**Hand-over after the visit to the regional model-flying league**

The league supplies schools and clubs and wants a ready-to-fly racing quadcopter, flown through a video headset, in the 200 mm class (200 mm between diagonal motor centres). It expects 300 a year, each packed with its headset, transmitter and charger.

What they need:
- Take-off mass 500 g with battery.
- Three minutes of racing at a mean draw of 370 W. Static thrust at least five times the weight.
- It must take the clubs' own packs: four-cell lithium-polymer, 14.8 V, 1.35 Ah, 75 x 35 x 28 mm, XT60 plug. Pit helpers change them without tools.
- It must take the standard 19 mm wide racing camera, with the view adjustable at the field from 20 to 45 degrees upward.
- The case leaves 310 x 310 x 110 mm for the craft, propellers fitted.
- Beginners crash daily. A broken arm must be changed at the field with hand tools and no soldering. Clubs will reorder propellers all season, so these must be cheap.
- If it lands upside down it must not lie flat.
- Marshals must be able to tell pilots apart by a colour that can be set for each race.
- The motors must stop if the radio link is lost.
- Sports halls and dry days outdoors; dust and grass, no rain.

Cost: no more than 260 euros for the complete craft with battery, at 300 a year. They'd rather accept a plain look than pay for expensive materials or large tooling bills.

We are a small maker of sporting and technical goods, with the usual machining, sheet-metal and printing equipment. Outside suppliers cover moulding, casting, composites, textiles, circuit boards, surface treatment and catalogue parts.

---

### What the race asks of the craft

The pack holds 1.35 Ah x 14.8 V = 20 Wh. At 370 W that lasts 3.2 minutes, so three minutes takes nearly all of it. The mean current is 25 A; bursts reach about 120 A. At 500 g, five times the weight is 25 N, or just over 6 N per rotor. Daily crashes and low volume favour flat, separate pieces that need no tooling.

### Room for a camera between the rotors

A square X on a 200 mm diagonal puts the motors 141 mm apart and takes 127 mm propellers. Only 14 mm then remains between the left and right discs. The posts beside a 19 mm camera, 49.5 mm forward and 15.5 mm out, would stand 59 mm from a motor, inside the disc's 63.5 mm radius.

I choose a wide X: 124 mm lengthwise and 157 mm across, with 116 mm propellers. This leaves 41 mm between left and right discs, 8 mm between front and rear, and at least 3.4 mm from blade tip to post. The price is disc area. The swept outline is 240 x 273 mm.

### The battery goes underneath

On top, the pack would compete with the antennas and take the weight whenever the craft lands inverted. Underneath, a 20 mm strap frees it without tools. A 4 mm rubber pad holds it below the screw heads; the lowest M3 tips end 2 mm above it. The pack is therefore also what the craft lands on, and bare it would take stones and screw tips on its cells. A sleeve under the strap, printed in PA12 with a 1 mm wall, covers all but the tail end and is notched where the leads leave. A slit along its top and front lets the strap close it on the pack. It costs 10 g and 2 mm of height; drop tests must show that the wall is enough.

### Separate arms in a sandwich

A one-piece frame is lighter at the joints, but one broken arm scraps it. Four separate arms lie on a 2 mm base plate. A mid plate clamps the rear pair and carries both controllers; posts carry a top deck. Each arm is flat, so one shape turned over serves both sides.

With the battery off, a front arm is freed by two screws and a rear arm by three. Once the tape on its wires is cut, the motor unscrews with them still soldered, and the light board unplugs.

Carbon laminate would save about 45 g over the arms and plates. The cost aim decides against it: arms, mid plate and deck are 7075-T6 sheet, routed and black anodised. Aluminium also spreads the controller's heat. The base plate is laser-cut 6061-T6.

The arms are 5 mm thick, with a wide and a slim member round two windows. At the inner light-board hole of the front arm, 3.7 mm of the wide member remains. If that alone carries 10 N of thrust at 46.5 mm, stress is 465 / 15.6 = 30 MPa, against roughly 500 MPa at yield.

The mid plate doesn't reach the front arms. Counting on the base plate alone, its two cross bars there, 12.5 and 6.5 mm wide, see 10 x 78.5 / 12.7 = 62 MPa. The 6.5 mm side rails behind them see 10 x 34 / 4.33 = 79 MPa.

### Rotors without gears

A geared motor adds parts that break. A bought 2207 outrunner, 2,450 rpm per volt, carries the propeller directly on its two ball bearings. It gives 3.9 mN m per ampere: 0.078 N m lasting at 20 A and 0.117 N m at 30 A. I estimate that the propeller takes 0.10 N m and gives 9.9 N at 27,000 rpm. Full throttle is thus for bursts only.

The M3 x 8 motor screws pass 5 mm of arm and fill the motor's 3 mm foot, ending 0.6 mm short of the coils.

Propellers are the one piece that earns moulds, because clubs reorder them. They are polycarbonate, one mould for each hand. Moulding asks for 1 degree of draft on the hub, edges no thinner than 0.6 mm and six cores in the hub to thin its mass.

### A stack that stays cool and quiet

One four-channel speed controller, 30 A a channel, sits below the flight controller on the standard 30.5 mm screw pattern. Four separate controllers on the arms would cool better but add wiring where crashes happen. Rubber grommets keep vibration from the gyroscope.

Under the controller a 2 mm thermal pad presses on a 4 mm aluminium sink, screwed to the mid plate, which has no window there. The 23 mm brass posts leave 2.4 mm between the top locknuts and the deck. Brass cuts and taps cleanly and its threads stand repeated opening; aluminium posts would be lighter.

### Camera, antennas and landing upside down

These three mounts are awkward shapes at 300 a year, so they are printed in PA12 powder. The camera mount and the antenna holder grip the posts with slit collars and need no screws; the fin has three. The camera turns on two M2 screws that squeeze it between cheeks. The mount stops the lens at 15 degrees and the deck's edge stops it at 50.

A fin over the nose reaches 26.5 mm above the propeller studs, so the craft can't lie flat inverted. It also shields the receiver's 31 mm whip. The video antenna leans back at the tail.

### Wires that stay out of the blades

Motor wires are taped to each arm's slim member and soldered at the controller's side edges, where an iron reaches them. Light boards lie on the wide members, with polyester film between board and metal. The front boards' leads pass under the slim member and up through the window, away from the propeller.

The camera, video transmitter, receiver and stack plugs have four, five, six and eight ways, so none fits another's socket. Two 12 AWG wires join the battery socket to the controller.

### Building and opening it

1. Press six nuts into the base plate; add pad and battery socket.
2. Lay on arms and spacers and drive the arm screws. Add the mid plate, already fitted with its stack screws, sink and capacitor, then the posts.
3. Fit light boards and motors, then the speed controller; solder, and tape the wires.
4. Add the flight controller and the camera in its mount.
5. Lower the deck with radios, antennas, holder and fin already on it; it lifts off the same way.
6. Fit the propellers and, last, the battery in its sleeve.

### Check against the brief

- 200 mm class: met, 200 mm.
- Mass 500 g: missed. I estimate about 560 g, to be weighed, and the fuse and longer mid plate named below will add to it. Laminate would recover less than 45 g, as the mid plate must stay aluminium for the controller's heat, and so leave more than 515 g; will the league pay for laminate and accept that, or accept the full mass?
- Three minutes at 370 W: missed by the sum, to be tested; 3.2 minutes empties the pack, and leaving the usual fifth gives 0.8 x 3.2 = 2.6. Would the league shorten heats?
- Thrust: to be tested. The estimate is 39.6 N against 5.5 N of weight, about seven times. That lasts about 2 s from the mean draw; the trimmed throttle then gives 4.5 times, a miss if five must last. Is five times in bursts enough for the league?
- Club pack, changed without tools: not shown yet. Strap and plug open by hand, but slipping packs into the sleeve is to be tried. Its bore is drawn without play and must be widened if they stick; the slit lets the strap take that up.
- Camera 20 to 45 degrees: met, 15 to 50, with a small screwdriver.
- Case: met, 240 x 273 x 99 mm.
- Arm change without soldering: met. A motor change does need an iron.
- Daily crashes: missed. A hard knock at the front bends the base plate before the arm that can be changed.
- Cheap propellers: not costed.
- Not flat when inverted: met by the fin's height; righting it under power is to be tested.
- Settable colour: to be tested. Five addressable LEDs on each arm give the colours, but they lie on top; marshals must try them from below and in daylight.
- Motors stop on link loss: to be tested; it is done in software.
- Dry use, dust and grass: to be tested. Motors and boards are open.
- Headset, transmitter and charger: not chosen yet. They must suit the 5.8 GHz video, the 2.4 GHz receiver and the four-cell pack.
- 260 euros: not costed. Sheet aluminium, bought motors and printed mounts serve it.

Weak spots, all still open:
- By the rail sum above, a knock of about 35 N at a front motor starts to bend the base plate before the arm, which by its own sum holds about 170 N. The mid plate must reach and clamp the front arms too, open under the tilting camera. Its section has to be worked out so that the arms bend first: both plates together must hold nearly five times what the base plate holds alone, which a test must show.
- Bursts of 120 A are twice the XT60's 60 A rating and heat it four times as much. The flight controller therefore trims the throttle, though never below the rated 60 A, when the current's root mean square over the last ten seconds reaches 60 A. From the mean of 25 A, a burst of 120 A then lasts about 2 s. The 60 A that stay give an estimated 25 N, 4.5 times the weight, and the worst ten seconds come to a root mean square of 77 A. A test must show that the plug doesn't overheat.
- The pack has no main fuse, so protection against a short in the craft is missed. A fuse at the socket must clear shorts yet carry those bursts, or the craft drops in flight; its rating has to be worked out from its melting curve and tried.
- The controller needs flight air in long bursts, so no high throttle on the bench. Its temperature in flight must be measured; if it runs too hot, it needs MOSFETs of lower resistance, as the stack leaves the sink little room to grow.
- I estimate the arms' first resonance at 210 to 230 Hz. The rotors pass it near 13,000 rpm, so balance matters. If flight trials show that this disturbs the gyroscope, the flight controller must filter that frequency out of its signal; stiffer arms would only move it toward the speeds of racing.

### Next

1. Work out the fuse and the longer mid plate: the model that follows lacks both and can't be released without them.
2. Ask the league all three questions; release waits for the answers.
3. Before release, choose the headset, transmitter and charger, cost the craft with its battery, and the propellers with their two moulds, and carry out the tests named above.

design.py (build123d, millimetres) builds the pieces and their assembly, and ends with product, the parts list, where each made piece names the folder of its shop programs. Its other words: bodies: what moves as one, the first standing still; joins: how the copies of a body hold; joints: a tree, each at 0 in the pose drawn; holds_by: the pair that keeps a setting, or hand, or load; stops: copies that meet at the end of a range; cables: drawn only; order: each copy with the way it comes from, and how far; show: about six seconds of the product at work; in_place: wound, tied or threaded where it sits; yearly: how many are made in a year; spec: the ratings, loads, sizes and flows of such a product; drives: what moves each axis; balances: it walks, flies, swims or balances. Part 1 of 2:

FILE: design.py
"""FPV racing quadcopter of the 200 mm class. x forward, y to the left, z up; the origin lies under the middle of the rotors."""

import functools
import math

from build123d import *


LOW = (Align.CENTER, Align.CENTER, Align.MIN)
HIGH = (Align.CENTER, Align.CENTER, Align.MAX)
SIDES = (1, -1)  # left, right
M2_CLEAR, M3_CLEAR = 2.2, 3.2

# Thicknesses and levels
STRAP_T, STRAP_W = 1, 20
GUARD_T, GUARD_R, GUARD_SLIT = 1, 1.5, 3  # the battery's sleeve: wall, inner corners and slit
BATTERY_L, BATTERY_W, BATTERY_H = 75, 35, 28
BASE_T, ARM_T, PLATE_T, BOARD_T = 2, 5, 1.5, 1.6
PAD_T = 4  # keeps a sliding pack under the screws' heads and tips
POST_L, POST_AF = 23, 5
BASE_Z = STRAP_T + BATTERY_H + 2 * GUARD_T + PAD_T
ARM_Z = BASE_Z + BASE_T
ARM_TOP = ARM_Z + ARM_T
MID_TOP = ARM_TOP + PLATE_T
DECK_Z = MID_TOP + POST_L
DECK_TOP = DECK_Z + PLATE_T

# Plan of the left half
MOTOR_X, MOTOR_Y = 62, 78.5
FRONT_LEAD, REAR_LEAD = 77, 120  # headings of the arms, along which the motors' leads run
STACK_X, STACK_PITCH = 4.5, 30.5  # the standard 30.5 mm board stack
FRONT_POST, REAR_POST = (49.5, 15.5), (-39, 15)
MID_POSTS = [(STACK_X + 15, 23.5), (STACK_X - 15, 23.5)]
FRONT_ARM_SCREWS, REAR_ARM_SCREWS = [(65, 16)], [(-39, 22.5), (-18.5, 22)]
FRONT_LED, REAR_LED = (67.8, 47, 85), (-50.3, 46.8, 113.5)  # x, y and heading of the LED boards
FRONT_TAPE, REAR_TAPE, TAPE_W, TAPE_T = (50.6, 38, 77.5), (-29, 41, 125), 9, 0.4  # x, y and heading of the tapes on the motor wires
FIN_SCREW = (31.5, 0)
STACK_HOLES = [(i * STACK_PITCH / 2, j * STACK_PITCH / 2) for i in SIDES for j in SIDES]

# Outlines: x, y and corner radius
FRONT_ARM = [(45, 12, 2.5), (68.5, 12, 2.5), (68.5, 20, 10), (73.5, 79, 40), (69.5, 94.5, 7), (57, 94.5, 7), (50.5, 76, 12), (55, 65, 6), (45, 20, 10)]
FRONT_WINDOWS = [[(48, 19.5), (62.5, 19.5), (64.7, 45.5), (53.8, 45.5)], [(54.3, 48), (65, 48), (66.4, 65), (58.1, 65)]]
FRONT_TIP_HOLE, TIP_HOLE_D = (63.3, 89), 5
REAR_PAD = [(-11.5, -7, 2), (-7, -11, 3.5), (0, -8.3, 5), (7, -10.7, 3.5), (11, -7.5, 4), (16.5, -4, 5)]  # half, about the motor, along the arm
REAR_ROOT = [(-43.3, 23, 4), (-43.3, 11.5, 2.5), (-22, 11.5, 3), (-14.5, 17, 3), (-14.5, 23, 4)]
REAR_WINDOWS = [[(-37.6, 25), (-19.4, 25), (-35.3, 48), (-46.2, 44.8)], [(-47.2, 47), (-36.9, 50.3), (-47.3, 65.5), (-54, 63)]]
WINDOW_R = 1.5
BASE_HALF = [(70, 21, 3), (26, 21, 3), (22, 27.5, 3), (16, 27.5, 2.5), (15.5, 19, 1), (-6.5, 19, 1), (-7, 27.5, 2.5), (-22.5, 27.5, 3), (-25, 21.5, 2), (-33, 21.5, 2), (-35, 27.5, 2.5), (-44, 27.5, 3)]
BASE_TAIL = [(-44, -11.5, 1.5), (-53.5, -11.5, 4), (-57, -2, 4), (-57, 14, 4), (-53.5, 23, 4), (-44, 23, 1)]  # carries the battery socket
BASE_WINDOWS = [(58.5, 10, 23), (33, 16, 29), (8, 24, 22), (-21, 24, 22)]  # x, length, width
MID_FRONT, MID_SIDE, MID_REAR = 23, 18.7, -43
DECK_FRONT, DECK_SIDE, DECK_TAIL_SIDE, DECK_REAR, EAR = 47.5, 21, 18, -35, 3.2
DECK_HOLE_D, DECK_SLOT_W, DECK_SLOT_FROM = 13, 3, 9.5
DECK_SLOTS_TO = {0: 17, 45: 17.5, 90: 14.5, 135: 17.5}  # heading: outer end
SIDE_SLOT = (32.5, 15.8, 18, 5.5)  # x, y, length, width
PRESS_NUT_HOLE, DRIVER_HOLE = 4.2, 4.5  # the standard M3 clinch nut's hole, 4.8 or more from any edge

# Motor 2207: four M3 on the standard 16 mm circle, M5 propeller shaft
MOTOR_PCD, MOTOR_RELIEF = 16, 7.5
BELL_D, BELL_Z, BELL_H, BELL_WALL = 26.5, 4, 9, 0.75
STATOR_D, STATOR_Z, STATOR_H, STATOR_BORE, AIR_GAP, TEETH, POLES = 22, 4.8, 7, 10.5, 0.2, 12, 14
BEARING_BORE, BEARING_D, BEARING_W, BEARING_Z = 4, 9, 4, (1.2, 7.8)
FOOT_T, SLEEVE_TO, SLEEVE_Z, PROP_SEAT, SEAT_TEETH, SHAFT_D, SHAFT_L = 3, 17, 3.1, 16.5, 18, 5, 14

HUB_D, HUB_H, HUB_BORE, HUB_DRAFT, BLADES = 13.5, 7, 5.05, 1, 3
HUB_CORES, CORE_PCD, CORE_D, CORE_DEPTH = 6, 8.8, 2, 5.6  # cored out under the nut, beside the blades' roots
PITCH = 90  # the blade washes out to 14 degrees at its tip, and asks 0.1 N m at 27,000 rpm
ROOT_ANGLES = {3.5: 12, 8: 20, 13: 29, 20: 32}  # radius: blade angle, where the root turns into the hub
# Rows of radius, leading and trailing edge across, height of the chord's middle over the hub's foot, and thickness
BLADE = [(3.5, 4.2, -4.6, 3.1, 3.6), (8, 4.8, -5.5, 3.4, 3.1), (13, 5.6, -6.5, 3.9, 2.4), (20, 6.3, -7, 4.1, 2), (29, 6.8, -7, 3.9, 1.8), (38.5, 6.9, -6.2, 3.8, 1.6),
         (46, 5.7, -5.9, 3.6, 1.5), (52, 2.7, -6.2, 3.1, 1.5), (55.3, -1.5, -6.6, 2.5, 1.4), (57.4, -5.8, -7.8, 1.9, 1.3)]
AEROFOIL = [(0, 0), (0.04, 0.4), (0.14, 0.78), (0.35, 1), (0.6, 0.9), (0.82, 0.6), (1, 0)]  # share of the chord, share of the thickness
CAMBER, ROOT_R = 0.04, 0.9
EDGE_LAND = 0.6  # the mould fills no finer edge, nor a thinner tip
# name: front or rear, left or right, 1 for anticlockwise from above, heading of the first blade
ROTORS = {"rear right": (-1, -1, -1, -92), "front right": (1, -1, 1, 31), "rear left": (-1, 1, 1, 91), "front left": (1, 1, -1, -152)}

# Camera, of the standard 19 mm width, and its mount
CAMERA_AT, CAMERA_W, CAMERA_BACK, CAMERA_FRONT = (41, 0, ARM_TOP + 11), 19, 6, 3
LENS_D, LENS_TO = 11, 15
CAMERA_PLUG = (-CAMERA_BACK - 1.25, -4, 7)
TILT, TILT_LOW, TILT_HIGH = 30, 15, 50
CHEEK_T, CHEEK_R, COLLAR_R = 3, 5, 4.3
MOUNT_Z, MOUNT_H, BRIDGE_X, BRIDGE_T, BRIDGE_H = ARM_TOP + 3.5, 8.5, 50.5, 3.5, 11.5
LEG_X, LEG_L, LEG_T, HORN_X, HORN_L = 45, 4, 2, 37.5, 4  # stand the mount on the base plate and under the deck
PRINT_PLAY = 0.3  # more than the print's scatter
# Each collar is slit, so that it springs open over the post's 5.8 corners by hand
COLLAR_BORE, COLLAR_SLIT, SLIT_HEADING = 5.5, 0.8, 150
# The deck's edge stops the lens at its highest tilt
LENS_STOP_X = CAMERA_AT[0] + ((DECK_Z - CAMERA_AT[2]) * math.cos(math.radians(TILT_HIGH)) - LENS_D / 2) / math.sin(math.radians(TILT_HIGH))

# Fin: rows of height, rear edge, front edge and thickness
FIN_BASE_T = 1.5
FIN = [(0, 35, 47, 8), (3, 35.5, 46.5, 5.5), (10, 35.5, 44.5, 4.5), (19, 34.5, 40, 4), (29.5, 31.6, 35.2, 3.3)]
# The receiver's quarter-wave whip stands in the fin, on the deck as its ground plane
WHIP_X, WHIP_LEAN, WHIP_D, WHIP_L, WHIP_BORE, WHIP_HOLE = 42, 15.5, 1.3, 31, 1.5, 2.5

# Antenna holder
HOLDER_Z, HOLDER_T, HOLDER_TOP, HOLDER_LEAN = DECK_Z - 11, 4.5, (-53.5, 0, DECK_TOP + 8), 42
HOLDER_W, HOLDER_D, HOLDER_L = 19, 10.5, 25
SHOULDER_L, SHOULDER_W, LIP_T, LIP_REACH = 8.5, 15, 1.3, 2  # the shoulder's groove takes the deck's edge
ANTENNA_Y, ANTENNA_D, ANTENNA_L, ANTENNA_SUNK, COAX_WAY = -3.7, 7.5, 15, 1, 3.5
TONGUE_W, TONGUE_L, BARB = 5, 10, 0.45  # springs over the antenna's head

# Boards, about the middle of the stack
BOARD_HALF, BOARD_R, ESC_TAIL, GROMMET_HOLE = 19, 2.5, -31.5, 4
GROMMET_D, GROMMET_BELOW, GROMMET_ABOVE, NUT_H = 6, 3.5, 2, 2.4
GROMMET_H = GROMMET_BELOW + BOARD_T + GROMMET_ABOVE
ESC_Z = MID_TOP + NUT_H + GROMMET_BELOW
FC_Z = ESC_Z + GROMMET_H
# The heat sink lies on the mid plate between the stack's nuts, and a soft pad fills the gap from it to the MOSFETs and the board
SINK_L, SINK_W, SINK_T, SINK_R, SINK_SCREW_PITCH = 23, 29.5, 4, 2, 20
SINK_SCREWS = [(STACK_X, side * SINK_SCREW_PITCH / 2) for side in SIDES]
GAP_PAD_T = 2  # the grommets press the board 0.1 into it, and the MOSFETs 1
PHASE_PADS, PHASE_PAD_Y = (2, 5.9, 9.8), 17
BATTERY_PAD, CAPACITOR_PADS = (-28.5, 4), [(-29.5, 12.5), (-29.5, 16)]
PHASE_HOLE, BATTERY_HOLE, CAPACITOR_HOLE = 1.6, 3.3, 1  # plated, for the wires
# JST SH sockets: ways, x, y and heading of the mouth, 1 on top or -1 beneath
SOCKET_X = BOARD_HALF - 0.8
ESC_SOCKET = (8, SOCKET_X, 0, 0, -1)
FC_SOCKETS = {"ESC": ESC_SOCKET, "camera": (4, SOCKET_X, 0, 0, 1), "video": (5, -SOCKET_X, -5.5, 180, 1), "radio": (6, -SOCKET_X, 4.5, 180, 1),
              "LED front left": (3, SOCKET_X, 7.7, 0, 1), "LED front right": (3, SOCKET_X, -7.7, 0, 1),
              "LED rear left": (3, -SOCKET_X, 7.2, 180, -1), "LED rear right": (3, -SOCKET_X, -7.2, 180, -1)}
SOCKET_DEPTH, SOCKET_H, PLUG_OUT = 4.25, 2.9, 1.5
RADIO_CORES = {"video": 5, "radio": 4}  # the receiver's plug has two empty ways, so that it and the camera's can't be swapped
LED_FROM, LED_TO, LED_W, LED_HOLE_PITCH, LED_PAD_X = -23, 18.5, 6.5, 30, -20.8
LEDS, LED_PITCH, LED_PAD_PITCH = 5, 5, 1.9
FILM_T = 0.25  # between each LED board and its arm, which conducts
LED_Z = ARM_TOP + FILM_T

# Supply and radios
XT60_T, XT60_W, XT60_PITCH, XT60_NOSE, XT60_GRIP, XT60_SHEATH = 8, 16, 7.2, 7.5, 8, 6  # the standard XT60 pair
XT60_H, XT60_CUP_D, XT60_CUP_H, XT60_SCREW_PITCH, XT60_EAR_D, XT60_EAR_H = 14, 4.4, 4.6, 25, 8, 6  # the flanged XT60E-M
XT60_AT, XT60_PLAY = (-49.5, 6), 0.5  # a finger's width behind the pack
XT60_SCREWS = [(XT60_AT[0], XT60_AT[1] + side * XT60_SCREW_PITCH / 2) for side in SIDES]
BALANCE_AT, BALANCE_L, BALANCE_W, BALANCE_T, BALANCE_PITCH = (-7, BATTERY_W / 2 + GUARD_T, 13), 7.5, 13.2, 4.1, 2.5  # the standard JST XH 5-way plug
CAPACITOR_X, CAPACITOR_D, CAPACITOR_L, TIE_W, TIE_T = -32, 8, 16, 2.5, 1
RADIO_X, RADIO_L, RADIO_H, VIDEO_AT, RECEIVER_AT = -23, 18, 4, (-6, 14), (7.5, 11)  # y and width
UFL_D, UFL_H, VIDEO_UFL, RECEIVER_UFL = 2, 1.6, (4, 4.5), (6, -2)  # the standard U.FL sockets under the modules


def turned(points, x, y, heading):
    """Points of a local plan that lies at x, y and heads so; radii stay."""
    c, s = math.cos(math.radians(heading)), math.sin(math.radians(heading))
    return [(x + u * c - v * s, y + u * s + v * c, *rest) for u, v, *rest in points]


def both(points):
    """The left half and its mirror image, in order round the outline."""
    return [*points, *[(x, -y, *rest) for x, y, *rest in reversed(points)]]


def rounded(corners, radius=0):
    """A face through corners (x, y), each with its own radius or the common one."""
    with BuildSketch(mode=Mode.PRIVATE) as sketch:
        Polygon(*[c[:2] for c in corners], align=None)
        for x, y, *own in corners:
            if r := own[0] if own else radius:
                fillet(sketch.vertices().sort_by_distance((x, y, 0))[0], r)
    return sketch.sketch


def ear(post, front, rear):
    """The corners of a lobe round a post, between edges at y = front and y = rear."""
    x, y = post
    return [(x + EAR + 0.8, front, 1.2), (x + EAR, y + EAR, 2.8), (x - EAR, y + EAR, 2.8), (x - EAR - 0.8, rear, 1.2)]


def motor_holes(x, y, heading):
    return [turned([(MOTOR_PCD / 2, 0)], x, y, heading + 45 + 90 * k)[0] for k in range(4)]


def led_holes(place):
    return turned([(-LED_HOLE_PITCH / 2, 0), (LED_HOLE_PITCH / 2, 0)], *place)


def stack_holes():
    return turned(STACK_HOLES, STACK_X, 0, 0)


# ---------------------------------------------------------------- frame

def arm(outline, windows, motor, heading, root_holes, led, tip):
    with BuildPart() as part:
        extrude(rounded(outline), ARM_T, dir=(0, 0, 1))
        for window in windows:
            extrude(rounded(window, WINDOW_R), ARM_T, dir=(0, 0, 1), mode=Mode.SUBTRACT)
        with BuildSketch():
            with Locations(motor):
                Circle(MOTOR_RELIEF / 2)  # room for the shaft's clip
            with Locations(*motor_holes(*motor, heading), *root_holes):
                Circle(M3_CLEAR / 2)
            with Locations(*led_holes(led)):
                Circle(M2_CLEAR / 2)
            with Locations(tip[0]):
                Circle(tip[1] / 2)
        extrude(amount=ARM_T, mode=Mode.SUBTRACT)
    return part.part


def make_front_arm():
    """The left one; turned over, it is the right one."""
    return arm(FRONT_ARM, FRONT_WINDOWS, (MOTOR_X, MOTOR_Y), FRONT_LEAD, [FRONT_POST, *FRONT_ARM_SCREWS], FRONT_LED, (FRONT_TIP_HOLE, TIP_HOLE_D))


def make_rear_arm():
    """The left one; turned over, it is the right one."""
    place = (-MOTOR_X, MOTOR_Y, REAR_LEAD)
    tip = turned([(11, 0)], *place)[0]
    return arm(REAR_ROOT + turned(both(REAR_PAD), *place), REAR_WINDOWS, place[:2], REAR_LEAD, [REAR_POST, *REAR_ARM_SCREWS], REAR_LED, (tip, TIP_HOLE_D))


def make_base_plate():
    with BuildPart() as part:
        extrude(rounded([*both(BASE_HALF)[len(BASE_HALF):], *BASE_HALF, *BASE_TAIL[::-1]]), BASE_T, dir=(0, 0, 1))
        with BuildSketch():
            for x, length, width in BASE_WINDOWS:
                with Locations((x, 0)):
                    RectangleRounded(length, width, 3)
            with Locations(XT60_AT):
                RectangleRounded(XT60_T + 2 * XT60_PLAY, XT60_W + 2 * XT60_PLAY, 1)  # the battery plug's window
            with Locations(*both([FRONT_POST, *MID_POSTS, REAR_POST]), *XT60_SCREWS):
                Circle(M3_CLEAR / 2)
            with Locations(*both(FRONT_ARM_SCREWS + REAR_ARM_SCREWS)):
                Circle(PRESS_NUT_HOLE / 2)
            with Locations(*stack_holes()):
                Circle(DRIVER_HOLE / 2)  # for the driver that holds the stack's screws
        extrude(amount=BASE_T, mode=Mode.SUBTRACT)
    return part.part


def make_mid_plate():
    """Clamps the rear arms, carries the stack, and spreads the speed controller's heat into the frame."""
    nose = [(MID_FRONT, MID_POSTS[0][1] + EAR, 2.8), *ear(MID_POSTS[0], 0, MID_SIDE)[2:]]
    tail = [(MID_REAR, MID_SIDE, 3)]
    with BuildPart() as part:
        extrude(rounded(both(nose + ear(MID_POSTS[1], MID_SIDE, MID_SIDE) + tail)), PLATE_T, dir=(0, 0, 1))
        with BuildSketch():
            with Locations(*SINK_SCREWS):
                Circle(M2_CLEAR / 2)  # for the heat sink
            with Locations(*both([*MID_POSTS, REAR_POST]), *stack_holes()):
                Circle(M3_CLEAR / 2)
            with Locations((CAPACITOR_X, 0)), GridLocations(CAPACITOR_D + TIE_T - 1, 0, 2, 1):
                Circle(2)  # for the capacitor's tie
        extrude(amount=PLATE_T, mode=Mode.SUBTRACT)
    return part.part


def make_top_deck():
    (fx, fy), (rx, ry) = FRONT_POST, REAR_POST
    nose = [(LENS_STOP_X, 5, 2), (DECK_FRONT, 8, 2), (DECK_FRONT, fy - EAR, 1.2), (fx + EAR, fy - EAR, 3), (fx + EAR, fy + EAR, 3), (46, fy + EAR, 3), (43, DECK_SIDE, 3)]
    tail = [(rx - EAR, DECK_TAIL_SIDE, 3), (rx - EAR, ry - EAR, 3), (rx + 1.5, ry - EAR, 1.5), (DECK_REAR, 9, 3)]
    half = nose + ear(MID_POSTS[0], DECK_SIDE, DECK_SIDE) + ear(MID_POSTS[1], DECK_SIDE, DECK_TAIL_SIDE) + tail
    with BuildPart() as part:
        extrude(rounded(both(half)), PLATE_T, dir=(0, 0, 1))
        with BuildSketch():
            with Locations((STACK_X, 0)):
                Circle(DECK_HOLE_D / 2)
                for heading, to in DECK_SLOTS_TO.items():
                    with PolarLocations((DECK_SLOT_FROM + to) / 2, 2, heading):
                        SlotOverall(to - DECK_SLOT_FROM, DECK_SLOT_W)
            with Locations(*both([SIDE_SLOT[:2]])):
                SlotOverall(*SIDE_SLOT[2:])
            with Locations(*both([FRONT_POST, *MID_POSTS, REAR_POST]), *stack_holes(), FIN_SCREW):
                Circle(M3_CLEAR / 2)
            with Locations((WHIP_X, 0)):
                Circle(WHIP_HOLE / 2)  # for the receiver's antenna
        extrude(amount=PLATE_T, mode=Mode.SUBTRACT)
    return part.part


POST_THREAD, POST_DRILLED, POST_CORE, POST_CHAMFER = 8, 10, 2.5, 0.4


def hex_bar(length):
    """Hexagon bar with turned chamfers."""
    corner = POST_AF / math.sqrt(3) + 0.01
    with BuildPart(mode=Mode.PRIVATE) as part:
        with BuildSketch():
            RegularPolygon(POST_AF / 2, 6, major_radius=False)
        extrude(amount=length)
        with BuildSketch(Plane.XZ):
            Polygon((0, 0), (corner - POST_CHAMFER, 0), (corner, POST_CHAMFER), (corner, length - POST_CHAMFER), (corner - POST_CHAMFER, length), (0, length), align=None)
        revolve(axis=Axis.Z, mode=Mode.INTERSECT)
    return part.part


def post(length):
    """Tapped M3 at both ends."""
    point = POST_CORE / 2 / math.tan(math.radians(59))
    with BuildPart() as part:
        add(hex_bar(length))
        for end, way in ((0, 1), (length, -1)):
            with BuildSketch(Plane.XZ):
                hole = [(0, 0), (1.5, 0), (1.5, POST_THREAD), (POST_CORE / 2, POST_THREAD), (POST_CORE / 2, POST_DRILLED), (0, POST_DRILLED + point)]
                Polygon(*[(r, end + way * depth) for r, depth in hole[::way]], align=None)
            revolve(axis=Axis.Z, mode=Mode.SUBTRACT)
    return part.part


def make_post():
    return post(POST_L)


def make_front_post():
    """Longer by the mid plate, which ends behind it."""
    return post(POST_L + PLATE_T)


def make_spacer():
    with BuildPart() as part:
        add(hex_bar(ARM_T))
        Cylinder(M3_CLEAR / 2, ARM_T, align=LOW, mode=Mode.SUBTRACT)
    return part.part


PAD_X, PAD_L, PAD_W = -4, 56, 26


def make_battery_pad():
    with BuildPart() as part:
        with BuildSketch():
            RectangleRounded(PAD_L, PAD_W, 3)
        extrude(amount=PAD_T)
    return part.part


def make_battery_sleeve():
    """Keeps stones and screw tips off the cells. The slit along its top and front lets the strap close it on the pack, which slides in from the tail."""
    with BuildPart() as part:
        with BuildSketch(Plane.YZ.offset(-BATTERY_L / 2)):
            with Locations((0, GUARD_T + BATTERY_H / 2)):
                RectangleRounded(BATTERY_W + 2 * GUARD_T, BATTERY_H + 2 * GUARD_T, GUARD_R + GUARD_T)
        extrude(amount=BATTERY_L + GUARD_T)
        with BuildSketch(Plane.YZ.offset(-BATTERY_L / 2)):
            with Locations((0, GUARD_T + BATTERY_H / 2)):
                RectangleRounded(BATTERY_W, BATTERY_H, GUARD_R)
        extrude(amount=BATTERY_L, mode=Mode.SUBTRACT)
        with Locations((0, 0, GUARD_T)):
            Box(2 * BATTERY_L, GUARD_SLIT, BATTERY_H + 2 * GUARD_T, align=LOW, mode=Mode.SUBTRACT)
        with Locations((-BATTERY_L / 2, BATTERY_W / 2 + GUARD_T / 2, BATTERY_H - 9)):
            Box(12, 2 * GUARD_T, 8, align=(Align.MIN, Align.CENTER, Align.MIN), mode=Mode.SUBTRACT)  # notch for the pack's leads
    return part.part


# ---------------------------------------------------------------- printed mounts

def collar_bores(post, height):
    """Bores of both collars, each with a lead-in and a slit toward the tail."""
    with BuildPart(mode=Mode.PRIVATE) as bores:
        with BuildSketch():
            with Locations(post):
                Circle(COLLAR_BORE / 2)
                with PolarLocations(COLLAR_R / 2, 1, SLIT_HEADING):
                    Rectangle(COLLAR_R + 0.2, COLLAR_SLIT)
        extrude(amount=height)
        with Locations(post):
            Cone(COLLAR_BORE / 2 + 0.5, COLLAR_BORE / 2 - 0.3, 1.6, align=LOW)
        mirror(about=Plane.XZ)
    return bores.part


def make_camera_mount():
    """Two collars on the front posts, a bridge whose cradle stops the lens at its lowest tilt, and two cheeks, shut in between base plate and deck."""
    pivot_x, pivot_z = CAMERA_AT[0], CAMERA_AT[2] - MOUNT_Z
    with BuildPart() as part:
        with BuildSketch():
            with Locations(*both([FRONT_POST])):
                Circle(COLLAR_R)
            with Locations((FRONT_POST[0] - COLLAR_R / 2, 0)), GridLocations(0, 2 * FRONT_POST[1] - COLLAR_R, 1, 2):
                Rectangle(COLLAR_R, COLLAR_R)  # webs from the collars to the cheeks
            with Locations((BRIDGE_X + BRIDGE_T / 2, 0)):
                Rectangle(BRIDGE_T, 2 * FRONT_POST[1])
        extrude(amount=MOUNT_H)
        with BuildSketch(Plane.YZ.offset(BRIDGE_X)):
            outer = CAMERA_W / 2 + CHEEK_T
            add(rounded([(outer, 0), (outer, BRIDGE_H, 2.4), (-outer, BRIDGE_H, 2.4), (-outer, 0)]))
        extrude(amount=BRIDGE_T)
        for side in SIDES:
            with BuildSketch(Plane.XZ.offset(-side * (CAMERA_W + CHEEK_T) / 2)):
                back = pivot_x - CHEEK_R - 1.5
                add(rounded([(BRIDGE_X, 0), (BRIDGE_X, BRIDGE_H - 2.4), (pivot_x + 3, pivot_z + CHEEK_R, 4), (back, pivot_z + CHEEK_R, 4), (back, pivot_z - CHEEK_R, 4), (pivot_x + 3, pivot_z - CHEEK_R, 4), (BRIDGE_X - 3.5, 0)]))
            extrude(amount=CHEEK_T / 2, both=True)
        with Locations(*both([(LEG_X + LEG_L / 2, (CAMERA_W + LEG_T) / 2, ARM_Z - MOUNT_Z)])):
            Box(LEG_L, LEG_T, MOUNT_Z - ARM_Z + pivot_z - CHEEK_R, align=LOW)
        with Locations(*both([(HORN_X, (CAMERA_W + CHEEK_T) / 2, pivot_z)])):
            Box(HORN_L, CHEEK_T, DECK_Z - PRINT_PLAY - CAMERA_AT[2], align=LOW)
        add(collar_bores(FRONT_POST, BRIDGE_H), mode=Mode.SUBTRACT)
        with Locations((pivot_x, 0, pivot_z)):
            Cylinder(M2_CLEAR / 2, CAMERA_W + 2 * CHEEK_T, rotation=(90, 0, 0), mode=Mode.SUBTRACT)
        with BuildSketch(Plane(Location((pivot_x, 0, pivot_z), (0, 90 - TILT_LOW, 0)))):
            with Locations((-LENS_D / 2, 0)):
                SlotCenterToCenter(LENS_D, LENS_D + 0.1)
        extrude(amount=LENS_TO + 5, mode=Mode.SUBTRACT)
    return part.part


def make_antenna_holder():
    """A bridge between the rear posts, hung on the deck's edge, and a leaning socket for the video antenna."""
    top = Plane(Location((HOLDER_TOP[0], 0, HOLDER_TOP[2] - HOLDER_Z), (0, -HOLDER_LEAN, 0)))
    seat = Plane(top.location * Pos(0, ANTENNA_Y))
    deck, front, bore, floor = DECK_Z - HOLDER_Z, DECK_REAR + LIP_REACH, (ANTENNA_D + PRINT_PLAY) / 2, ANTENNA_SUNK + ANTENNA_L
    with BuildPart() as part:
        with BuildSketch(top):
            RectangleRounded(HOLDER_D, HOLDER_W, 2.5)
            with Locations((HOLDER_D / 2 + 0.6, 1.2), (-HOLDER_D / 2 - 0.6, 1.2)):
                Circle(1.4, mode=Mode.SUBTRACT)  # flutes beside the bore
        extrude(amount=-HOLDER_L)
        split(bisect_by=Plane.XY, keep=Keep.TOP)
        split(bisect_by=Plane.YZ.offset(front), keep=Keep.BOTTOM)
        with BuildSketch():
            with Locations((REAR_POST[0], 0)):
                SlotCenterToCenter(2 * REAR_POST[1], 2 * COLLAR_R, rotation=90)
        extrude(amount=HOLDER_T)
        with BuildSketch(Plane.XZ):
            lip = deck + PLATE_T + PRINT_PLAY + LIP_T
            add(rounded([(front, 0), (front, lip, 1), (front - SHOULDER_L, lip), (front - SHOULDER_L, 0)]))
        extrude(amount=SHOULDER_W / 2, both=True)
        with Locations((DECK_REAR - PRINT_PLAY, 0, deck - PRINT_PLAY / 2)):
            Box(2 * LIP_REACH, HOLDER_W, PLATE_T + PRINT_PLAY, align=(Align.MIN, Align.CENTER, Align.MIN), mode=Mode.SUBTRACT)
        add(collar_bores(REAR_POST, HOLDER_T), mode=Mode.SUBTRACT)
        with Locations(seat):
            Cylinder(bore, floor, align=HIGH, mode=Mode.SUBTRACT)
            Cylinder(COAX_WAY / 2, 2 * HOLDER_L, align=HIGH, mode=Mode.SUBTRACT)  # a rod pushes the antenna out
        with Locations((seat.from_local_coords((0, 0, -floor)).X + 2, ANTENNA_Y, 0)):
            Box(HOLDER_D + 2, COAX_WAY - 0.5, deck - 3.5, align=(Align.MIN, Align.CENTER, Align.MIN), mode=Mode.SUBTRACT)  # way for its lead
        with BuildSketch(seat):
            with Locations((-bore, 0)), GridLocations(0, TONGUE_W + COLLAR_SLIT, 1, 2):
                Rectangle(HOLDER_D / 2 + 1, COLLAR_SLIT)
        extrude(amount=-TONGUE_L, mode=Mode.SUBTRACT)
        with BuildSketch(Plane(seat.location * Rot(90, 0, 0))):
            Polygon((-bore - 0.3, -ANTENNA_SUNK - 2), (BARB - ANTENNA_D / 2, -ANTENNA_SUNK - 0.6), (-bore - 0.3, 0), align=None)
        extrude(amount=1, both=True)
    return part.part


def make_fin():
    """Keeps the craft from lying flat on its back, and guards the receiver's antenna."""
    fx, fy = FRONT_POST
    half = [(DECK_FRONT, fy - 6, 3), (fx + 5.5, fy - 1.2, 3), (fx + 0.3, fy + 5.6, 3), (FIN_SCREW[0] - 3.5, 1.8, 3)]
    with BuildPart() as part:
        extrude(rounded(both(half)), FIN_BASE_T, dir=(0, 0, 1))
        for z, rear, front, thick in FIN:
            with BuildSketch(Plane.XY.offset(FIN_BASE_T + z)):
                with Locations(((rear + front) / 2, 0)):
                    RectangleRounded(front - rear, thick, 0.4 * thick)
        loft(ruled=True)
        with Locations(*both([FRONT_POST]), FIN_SCREW):
            Cylinder(M3_CLEAR / 2, FIN_BASE_T, align=LOW, mode=Mode.SUBTRACT)
        with Locations((WHIP_X, 0)):
            Cylinder(WHIP_BORE / 2, 3 * WHIP_L, rotation=(0, -WHIP_LEAN, 0), mode=Mode.SUBTRACT)
    return part.part


# ---------------------------------------------------------------- propellers

def camber_line(row, hand):
    """Points from the leading to the trailing edge, each with half the blade's thickness there."""
    x, lead, trail, middle, thick = row
    drop = (lead - trail) * (math.tan(math.radians(ROOT_ANGLES[x])) if x in ROOT_ANGLES else PITCH / (2 * math.pi * x))
    rise = CAMBER * math.hypot(lead - trail, drop)
    return [(Vector(x, hand * (lead + (trail - lead) * u), middle + drop * (0.5 - u) + 4 * rise * u * (1 - u)), (EDGE_LAND + (thick - EDGE_LAND) * share) / 2) for u, share in AEROFOIL]


def blade_section(row):
    shares = [u for u, _ in AEROFOIL]
    upper, lower = ([p + Vector(0, 0, way * half) for p, half in camber_line(row, 1)] for way in SIDES)
    return Face(Wire([Edge.make_spline(upper, parameters=shares), Edge.make_line(upper[-1], lower[-1]), Edge.make_spline(lower, parameters=shares), Edge.make_line(lower[0], upper[0])]))


@functools.cache
def make_propeller_ccw():
    """Three blades; the bore fits the motor's M5 shaft."""
    with BuildPart(mode=Mode.PRIVATE) as blade:
        loft([blade_section(row) for row in BLADE])
    with BuildPart() as part:
        with BuildSketch(Plane.XY.rotated((0, 0, 180 / BLADES))):
            Circle(HUB_D / 2)
        extrude(amount=HUB_H, taper=HUB_DRAFT)
        with PolarLocations(0, BLADES):
            add(blade.part)
        fillet([e for e in part.edges().filter_by(GeomType.BSPLINE) if math.hypot((e @ 0.5).X, (e @ 0.5).Y) < HUB_D / 2], ROOT_R)
        Cylinder(HUB_BORE / 2, HUB_H, align=LOW, mode=Mode.SUBTRACT)
        with BuildSketch(Plane.XY.offset(HUB_H)):
            with PolarLocations(CORE_PCD / 2, HUB_CORES, 180 / HUB_CORES):
                Circle(CORE_D / 2)
        extrude(amount=-CORE_DEPTH, taper=HUB_DRAFT, mode=Mode.SUBTRACT)
        fillet(part.edges().filter_by(GeomType.CIRCLE).filter_by_position(Axis.Z, HUB_H - CORE_DEPTH - 0.01, HUB_H - CORE_DEPTH + 0.01), CORE_D / 4)
    return part.part


@functools.cache
def make_propeller_cw():
    with BuildPart() as part:
        add(mirror(make_propeller_ccw(), Plane.XZ, mode=Mode.PRIVATE))
    return part.part


# ---------------------------------------------------------------- boards

def stack_board(tail, wire_holes=()):
    with BuildPart() as part:
        with BuildSketch():
            with Locations(((BOARD_HALF + tail) / 2, 0)):
                RectangleRounded(BOARD_HALF - tail, 2 * BOARD_HALF, BOARD_R)
            with Locations(*STACK_HOLES):
                Circle(GROMMET_HOLE / 2, mode=Mode.SUBTRACT)
            for d, places in wire_holes:
                with Locations(*places):
                    Circle(d / 2, mode=Mode.SUBTRACT)
        extrude(amount=BOARD_T)
    return part.part


def make_speed_controller():
    phases = both([(end * x, PHASE_PAD_Y) for end in SIDES for x in PHASE_PADS])
    return stack_board(ESC_TAIL, [(PHASE_HOLE, phases), (BATTERY_HOLE, both([BATTERY_PAD])), (CAPACITOR_HOLE, CAPACITOR_PADS)])


def make_heat_sink():
    """Tapped M2 for two screws from under the mid plate"""
    with BuildPart() as part:
        with BuildSketch():
            RectangleRounded(SINK_L, SINK_W, SINK_R)
            with GridLocations(0, SINK_SCREW_PITCH, 1, 2):
                Circle(1, mode=Mode.SUBTRACT)
        extrude(amount=SINK_T)
    return part.part


def make_thermal_pad():
    """Covers the heat sink's top"""
    with BuildPart() as part:
        with BuildSketch():
            RectangleRounded(SINK_L, SINK_W, SINK_R)
        extrude(amount=GAP_PAD_T)
    return part.part


def make_flight_controller():
    return stack_board(-BOARD_HALF)


def led_strip(thick):
    with BuildPart() as part:
        with BuildSketch():
            with Locations(((LED_FROM + LED_TO) / 2, 0)):
                RectangleRounded(LED_TO - LED_FROM, LED_W, 1.5)
            with GridLocations(LED_HOLE_PITCH, 0, 2, 1):
                Circle(M2_CLEAR / 2, mode=Mode.SUBTRACT)
        extrude(amount=thick)
    return part.part


def make_led_board():
    return led_strip(BOARD_T)


def make_led_insulator():
    return led_strip(FILM_T)


# ---------------------------------------------------------------- the bought motor; z = 0 on the arm, leads toward -x

def make_motor_base():
    with BuildPart() as part:
        with BuildSketch():
            Circle(6.5)
            for heading in (45, 135):
                SlotOverall(MOTOR_PCD + 5.5, 5.5, rotation=heading)
        extrude(amount=FOOT_T)
        Cylinder(STATOR_BORE / 2, STATOR_Z + STATOR_H, align=LOW)
        with BuildSketch(Plane.XZ):
            add(rounded([(-6, 0.2), (-6, FOOT_T), (-13, FOOT_T, 2), (-SLEEVE_TO, SLEEVE_Z + 1.5, 0.3), (-SLEEVE_TO, SLEEVE_Z - 1.3, 0.3), (-14.3, SLEEVE_Z - 1.3, 1), (-12, 0.2, 2)]))
        extrude(amount=2.7, both=True)  # sleeve of the three leads
        Cylinder(BEARING_D / 2 - 1, STATOR_Z + STATOR_H, align=LOW, mode=Mode.SUBTRACT)
        Cylinder(BEARING_D / 2, BEARING_Z[0] + BEARING_W, align=LOW, mode=Mode.SUBTRACT)
        with Locations((0, 0, BEARING_Z[1])):
            Cylinder(BEARING_D / 2, BEARING_W, align=LOW, mode=Mode.SUBTRACT)
        with Locations(*motor_holes(0, 0, 0)):
            Cylinder(1.5, FOOT_T, align=LOW, mode=Mode.SUBTRACT)
    return part.part


def make_motor_stator():
    """Laminated stack with twelve teeth"""
    with BuildPart() as part:
        with BuildSketch(Plane.XY.offset(STATOR_Z)):
            Circle(STATOR_D / 2)
            Circle(STATOR_D / 2 - 0.8, mode=Mode.SUBTRACT)
            with PolarLocations(STATOR_D / 2, TEETH, 180 / TEETH):
                Rectangle(3, 1.3, mode=Mode.SUBTRACT)
            Circle(6.4)
            with PolarLocations(8.3, TEETH):
                Rectangle(4.4, 1.5)
            Circle(STATOR_BORE / 2, mode=Mode.SUBTRACT)
        extrude(amount=STATOR_H)
    return part.part


def make_motor_winding():
    """Twelve coils and the ring of wire that links them"""
    middle = STATOR_Z + STATOR_H / 2
    with BuildPart(mode=Mode.PRIVATE) as coil:
        with BuildSketch(Plane.YZ.offset(6.7)):
            with Locations((0, middle)):
                RectangleRounded(3.4, STATOR_H + 2.4, 1.3)
                Rectangle(1.5, STATOR_H, mode=Mode.SUBTRACT)
        extrude(amount=3.2)
    with BuildPart() as part:
        with BuildSketch(Plane.XY.offset(STATOR_Z - 0.9)):
            Circle(7.2)
            Circle(6.2, mode=Mode.SUBTRACT)
        extrude(amount=0.7)
        with PolarLocations(0, TEETH):
            add(coil.part)
    return part.part


def make_motor_bearing():
    """684ZZ"""
    with BuildPart() as part:
        Cylinder(BEARING_D / 2, BEARING_W, align=LOW)
        Cylinder(BEARING_BORE / 2, BEARING_W, align=LOW, mode=Mode.SUBTRACT)
        for z in (0, BEARING_W):
            with BuildSketch(Plane.XY.offset(z)):
                Circle(BEARING_D / 2 - 0.6)
                Circle(BEARING_BORE / 2 + 0.7, mode=Mode.SUBTRACT)
            extrude(amount=0.2, both=True, mode=Mode.SUBTRACT)
    return part.part


def make_motor_bell():
    """Spoked cap with the shaft, its clip and the M5 stud."""
    rim, top, stud = BELL_D / 2, BELL_Z + BELL_H, PROP_SEAT + SHAFT_L
    race, shaft = BEARING_Z[1] + BEARING_W, BEARING_BORE / 2
    with BuildPart() as part:
        with BuildSketch(Plane.XZ):
            Polygon((0, 0.2), (shaft, 0.2), (shaft, 0.55), (3.2, 0.55), (3.2, BEARING_Z[0] - 0.05), (shaft, BEARING_Z[0] - 0.05), (shaft, race), (2.7, race), (2.7, race + 0.4), (4.5, race + 0.4), (5.5, top + 1.7),
                    (11.2, top + 0.3), (11.2, top - 0.8), (rim - BELL_WALL, top - 0.8), (rim - BELL_WALL, top), (rim, top), (rim, top + 0.6), (rim - 0.8, top + 1.3), (6.5, PROP_SEAT - 0.5), (6, PROP_SEAT),
                    (SHAFT_D / 2, PROP_SEAT), (SHAFT_D / 2, stud - 0.5), (SHAFT_D / 2 - 0.5, stud), (0, stud), align=None)
        revolve(axis=Axis.Z)
        with BuildSketch(Plane.XY.offset(top)):
            with PolarLocations(0, 6):
                add(rounded([(7.6, -1.8), (10.6, -3.4), (11.1, 0, 6), (10.8, 2.8), (8.8, 2.2)], 0.8))
        extrude(amount=PROP_SEAT - top, mode=Mode.SUBTRACT)
        with BuildSketch(Plane.XY.offset(PROP_SEAT)):
            with PolarLocations(4.5, SEAT_TEETH):
                Rectangle(2.4, 0.6)  # knurl that grips the propeller's hub
        extrude(amount=-0.2, mode=Mode.SUBTRACT)
    return part.part


def make_motor_ring():
    with BuildPart() as part:
        with BuildSketch(Plane.XY.offset(BELL_Z)):
            Circle(BELL_D / 2)
            Circle(BELL_D / 2 - BELL_WALL, mode=Mode.SUBTRACT)
        extrude(amount=BELL_H)
    return part.part


def make_motor_magnets():
    """Fourteen arc magnets on their spacing cage"""
    with BuildPart() as part:
        with BuildSketch(Plane.XY.offset(STATOR_Z - 0.3)):
            Circle(BELL_D / 2 - BELL_WALL)
            Circle(STATOR_D / 2 + AIR_GAP, mode=Mode.SUBTRACT)
        extrude(amount=STATOR_H + 0.7)
        with BuildSketch(Plane.XY.offset(STATOR_Z - 0.3)):
            with PolarLocations(STATOR_D / 2 + 1, POLES):
                Rectangle(3, 0.9)
        extrude(amount=STATOR_H + 0.2, mode=Mode.SUBTRACT)
    return part.part


# ---------------------------------------------------------------- other bought parts

def make_camera():
    """Looks along x from its pivot."""
    with BuildPart() as part:
        with BuildSketch(Plane.YZ.offset(-CAMERA_BACK)):
            RectangleRounded(CAMERA_W, CAMERA_W, 2.5)
        extrude(amount=CAMERA_BACK + CAMERA_FRONT)
        with BuildSketch(Plane.XY):
            r = LENS_D / 2
            Polygon((CAMERA_FRONT, 0), (LENS_TO - 0.9, 0), (LENS_TO - 0.9, r - 1.7), (LENS_TO, r - 1.4), (LENS_TO, r - 0.4), (LENS_TO - 0.4, r), (CAMERA_FRONT + 2.5, r), (CAMERA_FRONT + 2.5, r + 1), (CAMERA_FRONT, r + 1), align=None)
        revolve(axis=Axis.X)
        with Locations(CAMERA_PLUG):
            Box(2.5, 5.5, 4, align=HIGH)  # its plug
        with Locations(*[(0, side * CAMERA_W / 2, 0) for side in SIDES]):
            Cylinder(1, 8, rotation=(90, 0, 0), mode=Mode.SUBTRACT)
    return part.part


def make_lens():
    with BuildPart() as part:
        with BuildSketch(Plane.XY):
            with BuildLine():
                rim = (LENS_TO - 0.9, LENS_D / 2 - 2.3)
                Polyline((LENS_TO, 0), (LENS_TO - 0.9, 0), rim)
                TangentArc((LENS_TO, 0), rim, tangent=(0, 1))
            make_face()
        revolve(axis=Axis.X)
    return part.part


def make_battery():
    with BuildPart() as part:
        Box(BATTERY_L, BATTERY_W, BATTERY_H, align=LOW)
        fillet(part.edges(), 2)
    return part.part


def make_strap():
    """Over the base plate and round the battery; on the left it holds the balance plug, and has its buckle."""
    plate, pack, plug, z = 19.1, BATTERY_W / 2 + GUARD_T, BATTERY_W / 2 + GUARD_T + BALANCE_T, BALANCE_AT[2]
    inside = rounded([(pack, STRAP_T, 2), (plug, z - BALANCE_W / 2 - 0.5, 1), (plug, z + BALANCE_W / 2 + 0.5, 1), (plate, ARM_Z, 0.1), (-plate, ARM_Z, 0.1), (-plate, BASE_Z, 20), (-pack, STRAP_T, 2)])
    with BuildPart() as part:
        with BuildSketch(Plane.YZ):
            add(inside)
            offset(amount=STRAP_T)
            with Locations((plug + 2.2, z)):
                RectangleRounded(2.6, 9, 1)
            add(inside, mode=Mode.SUBTRACT)
        extrude(amount=STRAP_W / 2, both=True)
    return part.part


def make_balance_plug():
    """Lies against the side of the battery's sleeve; its five cores enter at x = 0."""
    with BuildPart() as part:
        Box(BALANCE_L, BALANCE_T, BALANCE_W, align=(Align.MIN, Align.MIN, Align.CENTER))
        Box(0.8, 5.7, BALANCE_W + 1.6, align=(Align.MIN, Align.MIN, Align.CENTER))
        with BuildSketch(Plane.YZ.offset(BALANCE_L)):
            with Locations((BALANCE_T / 2, 0)), GridLocations(0, BALANCE_PITCH, 1, 5):
                Rectangle(1, 1)
        extrude(amount=-5, mode=Mode.SUBTRACT)
    return part.part


def make_wire_tape():
    """Round an arm's slim member and the three motor wires on it"""
    inside = rounded([(1.7, 0, 0.1), (2.7, ARM_T + 1.7, 0.8), (-2.7, ARM_T + 1.7, 0.8), (-1.7, 0, 0.1)])
    with BuildPart() as part:
        with BuildSketch(Plane.YZ):
            add(inside)
            offset(amount=TAPE_T)
            add(inside, mode=Mode.SUBTRACT)
        extrude(amount=TAPE_W / 2, both=True)
    return part.part


def xt60_nose():
    """Keyed by two cut corners. As on every XT60, that end (-y) is minus and the square end (+y) is plus."""
    a, b = XT60_T / 2 - 1, XT60_W / 2 - 1
    return rounded([(a, b), (-a, b), (-a, 1.8 - b), (1.8 - a, -b), (a - 1.8, -b), (a, 1.8 - b)])


def make_battery_socket():
    """XT60 male, mouth down on z = 0, with a brass nut in each ear and sleeved solder cups."""
    with BuildPart() as part:
        with BuildSketch():
            RectangleRounded(XT60_T + 2, XT60_W + 2, 1)
            SlotCenterToCenter(XT60_SCREW_PITCH, XT60_EAR_D, rotation=90)
            with GridLocations(0, XT60_SCREW_PITCH, 1, 2):
                Circle(1.5, mode=Mode.SUBTRACT)
        extrude(amount=XT60_EAR_H)
        with BuildSketch():
            RectangleRounded(XT60_T, XT60_W, 1)
        extrude(amount=XT60_H)
        extrude(xt60_nose(), XT60_NOSE, dir=(0, 0, 1), mode=Mode.SUBTRACT)
        with Locations((0, 0, 1)), GridLocations(0, XT60_PITCH, 1, 2):
            Cylinder(1.75, XT60_NOSE, align=LOW)
        with Locations((0, 0, XT60_H)), GridLocations(0, XT60_PITCH, 1, 2):
            Cylinder(XT60_CUP_D / 2, XT60_CUP_H, align=LOW)
    return part.part


def make_battery_plug():
    """XT60 female, nose up from z = 0, with a sheath over its solder cups."""
    with BuildPart() as part:
        with BuildSketch():
            RectangleRounded(XT60_T, XT60_W, 1)
        extrude(amount=-XT60_GRIP)
        with BuildSketch(Plane.XY.offset(-XT60_GRIP)):
            SlotOverall(XT60_W - 2, XT60_T - 1, rotation=90)
        extrude(amount=-XT60_SHEATH)
        extrude(xt60_nose(), XT60_NOSE - 0.2, dir=(0, 0, 1))
        with GridLocations(0, XT60_PITCH, 1, 2):
            Cylinder(1.75, XT60_NOSE, align=LOW, mode=Mode.SUBTRACT)
    return part.part


def make_capacitor():
    with BuildPart() as part:
        Cylinder(CAPACITOR_D / 2, CAPACITOR_L, rotation=(90, 0, 0))
        fillet(part.edges().filter_by(GeomType.CIRCLE), 0.6)
    return part.part


def make_cable_tie():
    """Round the capacitor and through the mid plate."""
    def loop(grow):
        r, low = CAPACITOR_D / 2 + grow, -CAPACITOR_D / 2 - PLATE_T - grow
        return rounded([(r, r, r - 0.01), (-r, r, r - 0.01), (-r, low, 0.5 + grow), (r, low, 0.5 + grow)])
    with BuildPart() as part:
        with BuildSketch(Plane.XZ):
            add(loop(TIE_T))
            add(loop(0), mode=Mode.SUBTRACT)
        extrude(amount=TIE_W / 2, both=True)
    return part.part


def radio_module(width, plug):
    """A sleeved module on foam tape, hanging from z = 0, with the antenna's U.FL plug on its socket."""
    with BuildPart() as part:
        Box(RADIO_L - 2, width - 2, 1, align=HIGH)
        with BuildSketch(Plane.YZ):
            with Locations((0, -(RADIO_H + 0.8) / 2)):
                RectangleRounded(width, RADIO_H - 0.8, 1)
        extrude(amount=RADIO_L / 2, both=True)
        with Locations((*plug, -RADIO_H)):
            Cylinder(UFL_D / 2, UFL_H, align=HIGH)
    return part.part


def make_video_antenna():
    with BuildPart() as part:
        Cylinder(ANTENNA_D / 2, ANTENNA_L, align=HIGH)
        fillet(part.edges().sort_by(Axis.Z)[-1], ANTENNA_D / 4)
    return part.part


def make_receiver_antenna():
    with BuildPart() as part:
        Cylinder(WHIP_D / 2, WHIP_L, align=LOW)
    return part.part


def socket(ways):
    """JST SH socket with its plug in; the mouth is at x = 0 and faces +x."""
    with BuildPart() as part:
        Box(SOCKET_DEPTH, ways + 2, SOCKET_H, align=(Align.MAX, Align.CENTER, Align.MIN))
        with Locations((0, 0, 0.5)):
            Box(PLUG_OUT, ways + 1, SOCKET_H - 1, align=(Align.MIN, Align.CENTER, Align.MIN))
    return part.part


def make_grommet():
    with BuildPart() as part:
        Cylinder(GROMMET_D / 2, GROMMET_H, align=LOW)
        chamfer(part.edges().filter_by(GeomType.CIRCLE), 0.4)
        with BuildSketch(Plane.XY.offset(GROMMET_BELOW)):
            Circle(GROMMET_D)
            Circle(GROMMET_HOLE / 2, mode=Mode.SUBTRACT)
        extrude(amount=BOARD_T, mode=Mode.SUBTRACT)
        Cylinder(1.5, GROMMET_H, align=LOW, mode=Mode.SUBTRACT)
    return part.part


def pan_screw(d, length):
    """ISO 7045"""
    head, high = {2: (4, 1.6), 3: (5.6, 2.4)}[d]
    with BuildPart() as part:
        with BuildSketch(Plane.XZ):
            with BuildLine():
                Polyline((0.28 * head, high), (0, high), (0, -length), (0.38 * d, -length), (d / 2, 0.12 * d - length), (d / 2, 0), (head / 2, 0), (head / 2, 0.42 * high))
                RadiusArc((head / 2, 0.42 * high), (0.28 * head, high), -head / 2)
            make_face()
        revolve(axis=Axis.Z)
        with Locations((0, 0, high)):
            for heading in (0, 90):
                Box(0.5 * head, 0.12 * head, high, rotation=(0, 0, heading), mode=Mode.SUBTRACT)
    return part.part


def nut(d, flats, high, collar=0, flange=0):
    """A hexagon nut; collar: the height of a nylon insert's crown; flange: its diameter."""
    corner = flats / math.sqrt(3) + 0.01
    with BuildPart() as part:
        with BuildSketch():
            RegularPolygon(flats / 2, 6, major_radius=False)
        extrude(amount=high)
        with BuildSketch(Plane.XZ):
            Polygon((0, 0), (flats / 2 - 0.05, 0), (corner, 0.06 * flats), (corner, high - 0.06 * flats), (flats / 2 - 0.05, high), (0, high), align=None)
        revolve(axis=Axis.Z, mode=Mode.INTERSECT)
        if collar:
            with Locations((0, 0, high)):
                Cylinder(0.47 * flats, collar, align=LOW)
            fillet(part.edges().sort_by(Axis.Z)[-1], collar / 2)
        if flange:
            with BuildSketch(Plane.XZ):
                Polygon((0, 0), (flange / 2, 0), (flange / 2, 1), (flats / 2 - 0.2, 1.8), (0, 1.8), align=None)
            revolve(axis=Axis.Z)
        Cylinder(d / 2, high + collar, align=LOW, mode=Mode.SUBTRACT)
    return part.part


def make_press_nut():
    with BuildPart() as part:
        Cylinder(3.15, 1.5, align=LOW)
        Cylinder(PRESS_NUT_HOLE / 2, 0.9, align=HIGH)
        Cylinder(1.5, 4, mode=Mode.SUBTRACT)
    return part.part


# ---------------------------------------------------------------- places

def on_side(side, z, thick):
    """A left-hand flat piece at height z, or the same turned over for the right."""
    return Pos(0, 0, z) if side > 0 else Location((0, 0, z + thick), (180, 0, 0))


def down(x, y, z):
    """A screw or nut that faces the other way, driven from below."""
    return Location((x, y, z), (180, 0, 0))


def socket_place(row, z):
    _, x, y, heading, face = row
    return Location((STACK_X + x, y, z + BOARD_T * (face > 0)), (0, 0, heading)) * Rot(0 if face > 0 else 180, 0, 0)


MOTORS = [(end * MOTOR_X, side * MOTOR_Y, side * (FRONT_LEAD if end > 0 else REAR_LEAD)) for end, side, _, _ in ROTORS.values()]
STATOR_PLACES = [Location((x, y, ARM_TOP), (0, 0, heading)) for x, y, heading in MOTORS]
ROTOR_PLACES = [Location((x, y, ARM_TOP), (0, 0, row[3])) for (x, y, _), row in zip(MOTORS, ROTORS.values())]
LED_PLACES = [(x, side * y, side * heading) for x, y, heading in (FRONT_LED, REAR_LED) for side in SIDES]
LED_SCREWS = [hole for place in LED_PLACES for hole in led_holes(place)]
ARM_SCREWS = both(FRONT_ARM_SCREWS + REAR_ARM_SCREWS)
POSTS, FRONT_POSTS = both([*MID_POSTS, REAR_POST]), both([FRONT_POST])
CAMERA_PLACE = Location(CAMERA_AT, (0, -TILT, 0))
ANTENNA_PLACE = Location(HOLDER_TOP, (0, -HOLDER_LEAN, 0)) * Pos(0, ANTENNA_Y, -ANTENNA_SUNK)

WHIP_PLACE = Location((WHIP_X, 0, DECK_TOP), (0, -WHIP_LEAN, 0))
CAPACITOR_AT = (CAPACITOR_X, 0, MID_TOP + CAPACITOR_D / 2)

if __name__ == "__main__":
    front_arm, rear_arm, short_post, front_post, spacer = make_front_arm(), make_rear_arm(), make_post(), make_front_post(), make_spacer()
    motor_base, stator, winding, bearing = make_motor_base(), make_motor_stator(), make_motor_winding(), make_motor_bearing()
    bell, ring, magnets, led_board, grommet, press_nut = make_motor_bell(), make_motor_ring(), make_motor_magnets(), make_led_board(), make_grommet(), make_press_nut()
    m3x8, m3x10, m3x14, m3x25, m2x5, m2x6, m2x12 = pan_screw(3, 8), pan_screw(3, 10), pan_screw(3, 14), pan_screw(3, 25), pan_screw(2, 5), pan_screw(2, 6), pan_screw(2, 12)
    plain_nut, locknut, prop_nut, led_nut = nut(3, 5.5, NUT_H), nut(3, 5.5, NUT_H, 1.6), nut(5, 8, 4.8, 1.9, 11.8), nut(2, 4, 5)
    sockets, tape, insulator = {ways: socket(ways) for ways in (3, 4, 5, 6, 8)}, make_wire_tape(), make_led_insulator()
    hands = [(place * Pos(0, 0, PROP_SEAT), row[2]) for place, row in zip(ROTOR_PLACES, ROTORS.values())]
    assembly = Compound(children=[
        Pos(0, 0, BASE_Z) * make_base_plate(),  # Base plate-1
        *[on_side(side, ARM_Z, ARM_T) * front_arm for side in SIDES],  # Front arm
        *[on_side(side, ARM_Z, ARM_T) * rear_arm for side in SIDES],  # Rear arm
        Pos(0, 0, ARM_TOP) * make_mid_plate(),  # Mid plate-1
        Pos(0, 0, DECK_Z) * make_top_deck(),  # Top deck-1
        *[Pos(x, y, ARM_Z) * spacer for x, y in both(MID_POSTS)],  # Spacer
        *[Pos(x, y, MID_TOP) * short_post for x, y in POSTS],  # Post
        *[Pos(x, y, ARM_TOP) * front_post for x, y in FRONT_POSTS],  # Front post
        *[down(x, y, BASE_Z) * press_nut for x, y in ARM_SCREWS],  # Press nut
        *[Pos(x, y, ARM_TOP) * m3x10 for x, y in ARM_SCREWS],  # Arm screw, thread lock
        *[down(x, y, BASE_Z) * m3x14 for x, y in POSTS + FRONT_POSTS],  # Post screw, thread lock
        *[Pos(x, y, DECK_TOP) * m3x8 for x, y in POSTS],  # Deck screw, thread lock
        *[Pos(x, y, DECK_TOP + FIN_BASE_T) * m3x8 for x, y in FRONT_POSTS],  # Deck screw, thread lock
        Pos(0, 0, DECK_TOP) * make_fin(),  # Fin-1
        down(*FIN_SCREW, DECK_Z) * m3x8,  # Fin screw-1
        Location((*FIN_SCREW, DECK_TOP + FIN_BASE_T), (0, 0, 30)) * locknut,  # Fin nut-1
        Pos(0, 0, MOUNT_Z) * make_camera_mount(),  # Camera mount-1
        CAMERA_PLACE * make_camera(),  # Camera-1
        CAMERA_PLACE * make_lens(),  # Camera lens-1
        *[CAMERA_PLACE * Location((0, side * (CAMERA_W / 2 + CHEEK_T), 0), (-90 * side, 0, 0)) * m2x6 for side in SIDES],  # Camera screw, nylon patch
        Pos(0, 0, HOLDER_Z) * make_antenna_holder(),  # Antenna holder-1
        ANTENNA_PLACE * make_video_antenna(),  # Video antenna-1
        WHIP_PLACE * make_receiver_antenna(),  # Receiver antenna-1
        Pos(RADIO_X, VIDEO_AT[0], DECK_Z) * radio_module(VIDEO_AT[1], VIDEO_UFL),  # Video transmitter-1
        Pos(RADIO_X, RECEIVER_AT[0], DECK_Z) * radio_module(RECEIVER_AT[1], RECEIVER_UFL),  # Receiver-1
        *[place * motor_base for place in STATOR_PLACES],  # Motor base
        *[place * stator for place in STATOR_PLACES],  # Motor stator
        *[place * winding for place in STATOR_PLACES],  # Motor winding
        *[place * Pos(0, 0, z) * bearing for place in STATOR_PLACES for z in BEARING_Z],  # Motor bearing
        *[place * bell for place in ROTOR_PLACES],  # Motor bell
        *[place * ring for place in ROTOR_PLACES],  # Motor rotor ring
        *[place * magnets for place in ROTOR_PLACES],  # Motor magnets
        *[down(x, y, ARM_Z) * m3x8 for motor in MOTORS for x, y in motor_holes(*motor)],  # Motor screw, thread lock
        *[place * make_propeller_cw() for place, hand in hands if hand < 0],  # Propeller CW
        *[place * make_propeller_ccw() for place, hand in hands if hand > 0],  # Propeller CCW
        *[place * Pos(0, 0, HUB_H) * prop_nut for place, _ in hands],  # Propeller locknut
        *[Location((x, y, ARM_TOP), (0, 0, heading)) * insulator for x, y, heading in LED_PLACES],  # LED insulator
        *[Location((x, y, LED_Z), (0, 0, heading)) * led_board for x, y, heading in LED_PLACES],  # LED board
        *[Pos(x, y, LED_Z + BOARD_T) * m2x12 for x, y in LED_SCREWS],  # LED screw
        *[down(x, y, ARM_Z) * led_nut for x, y in LED_SCREWS],  # LED nut
        *[down(x, y, ARM_TOP) * m3x25 for x, y in stack_holes()],  # Stack screw, thread lock
        *[Pos(x, y, MID_TOP) * plain_nut for x, y in stack_holes()],  # Stack nut
        *[Pos(x, y, z - GROMMET_BELOW) * grommet for z in (ESC_Z, FC_Z) for x, y in stack_holes()],  # Grommet
        Pos(STACK_X, 0, MID_TOP) * make_heat_sink(),  # Heat sink-1
        *[down(x, y, ARM_TOP) * m2x5 for x, y in SINK_SCREWS],  # Sink screw, thread lock
        Pos(STACK_X, 0, MID_TOP + SINK_T) * make_thermal_pad(),  # Thermal pad-1
        Pos(STACK_X, 0, ESC_Z) * make_speed_controller(),  # Speed controller board-1
        Pos(STACK_X, 0, FC_Z) * make_flight_controller(),  # Flight controller board-1
        *[Pos(x, y, FC_Z + BOARD_T + GROMMET_ABOVE) * locknut for x, y in stack_holes()],  # Stack locknut
        *[socket_place(ESC_SOCKET, z) * sockets[8] for z in (ESC_Z, FC_Z)],  # Stack connector
        socket_place(FC_SOCKETS["camera"], FC_Z) * sockets[4],  # Camera connector-1
        socket_place(FC_SOCKETS["video"], FC_Z) * sockets[5],  # Video connector-1
        socket_place(FC_SOCKETS["radio"], FC_Z) * sockets[6],  # Radio connector-1
        *[socket_place(row, FC_Z) * sockets[3] for row in FC_SOCKETS.values() if row[0] == 3],  # Three-way connector
        Pos(CAPACITOR_AT) * make_capacitor(),  # Capacitor-1
        Pos(CAPACITOR_AT) * make_cable_tie(),  # Cable tie-1
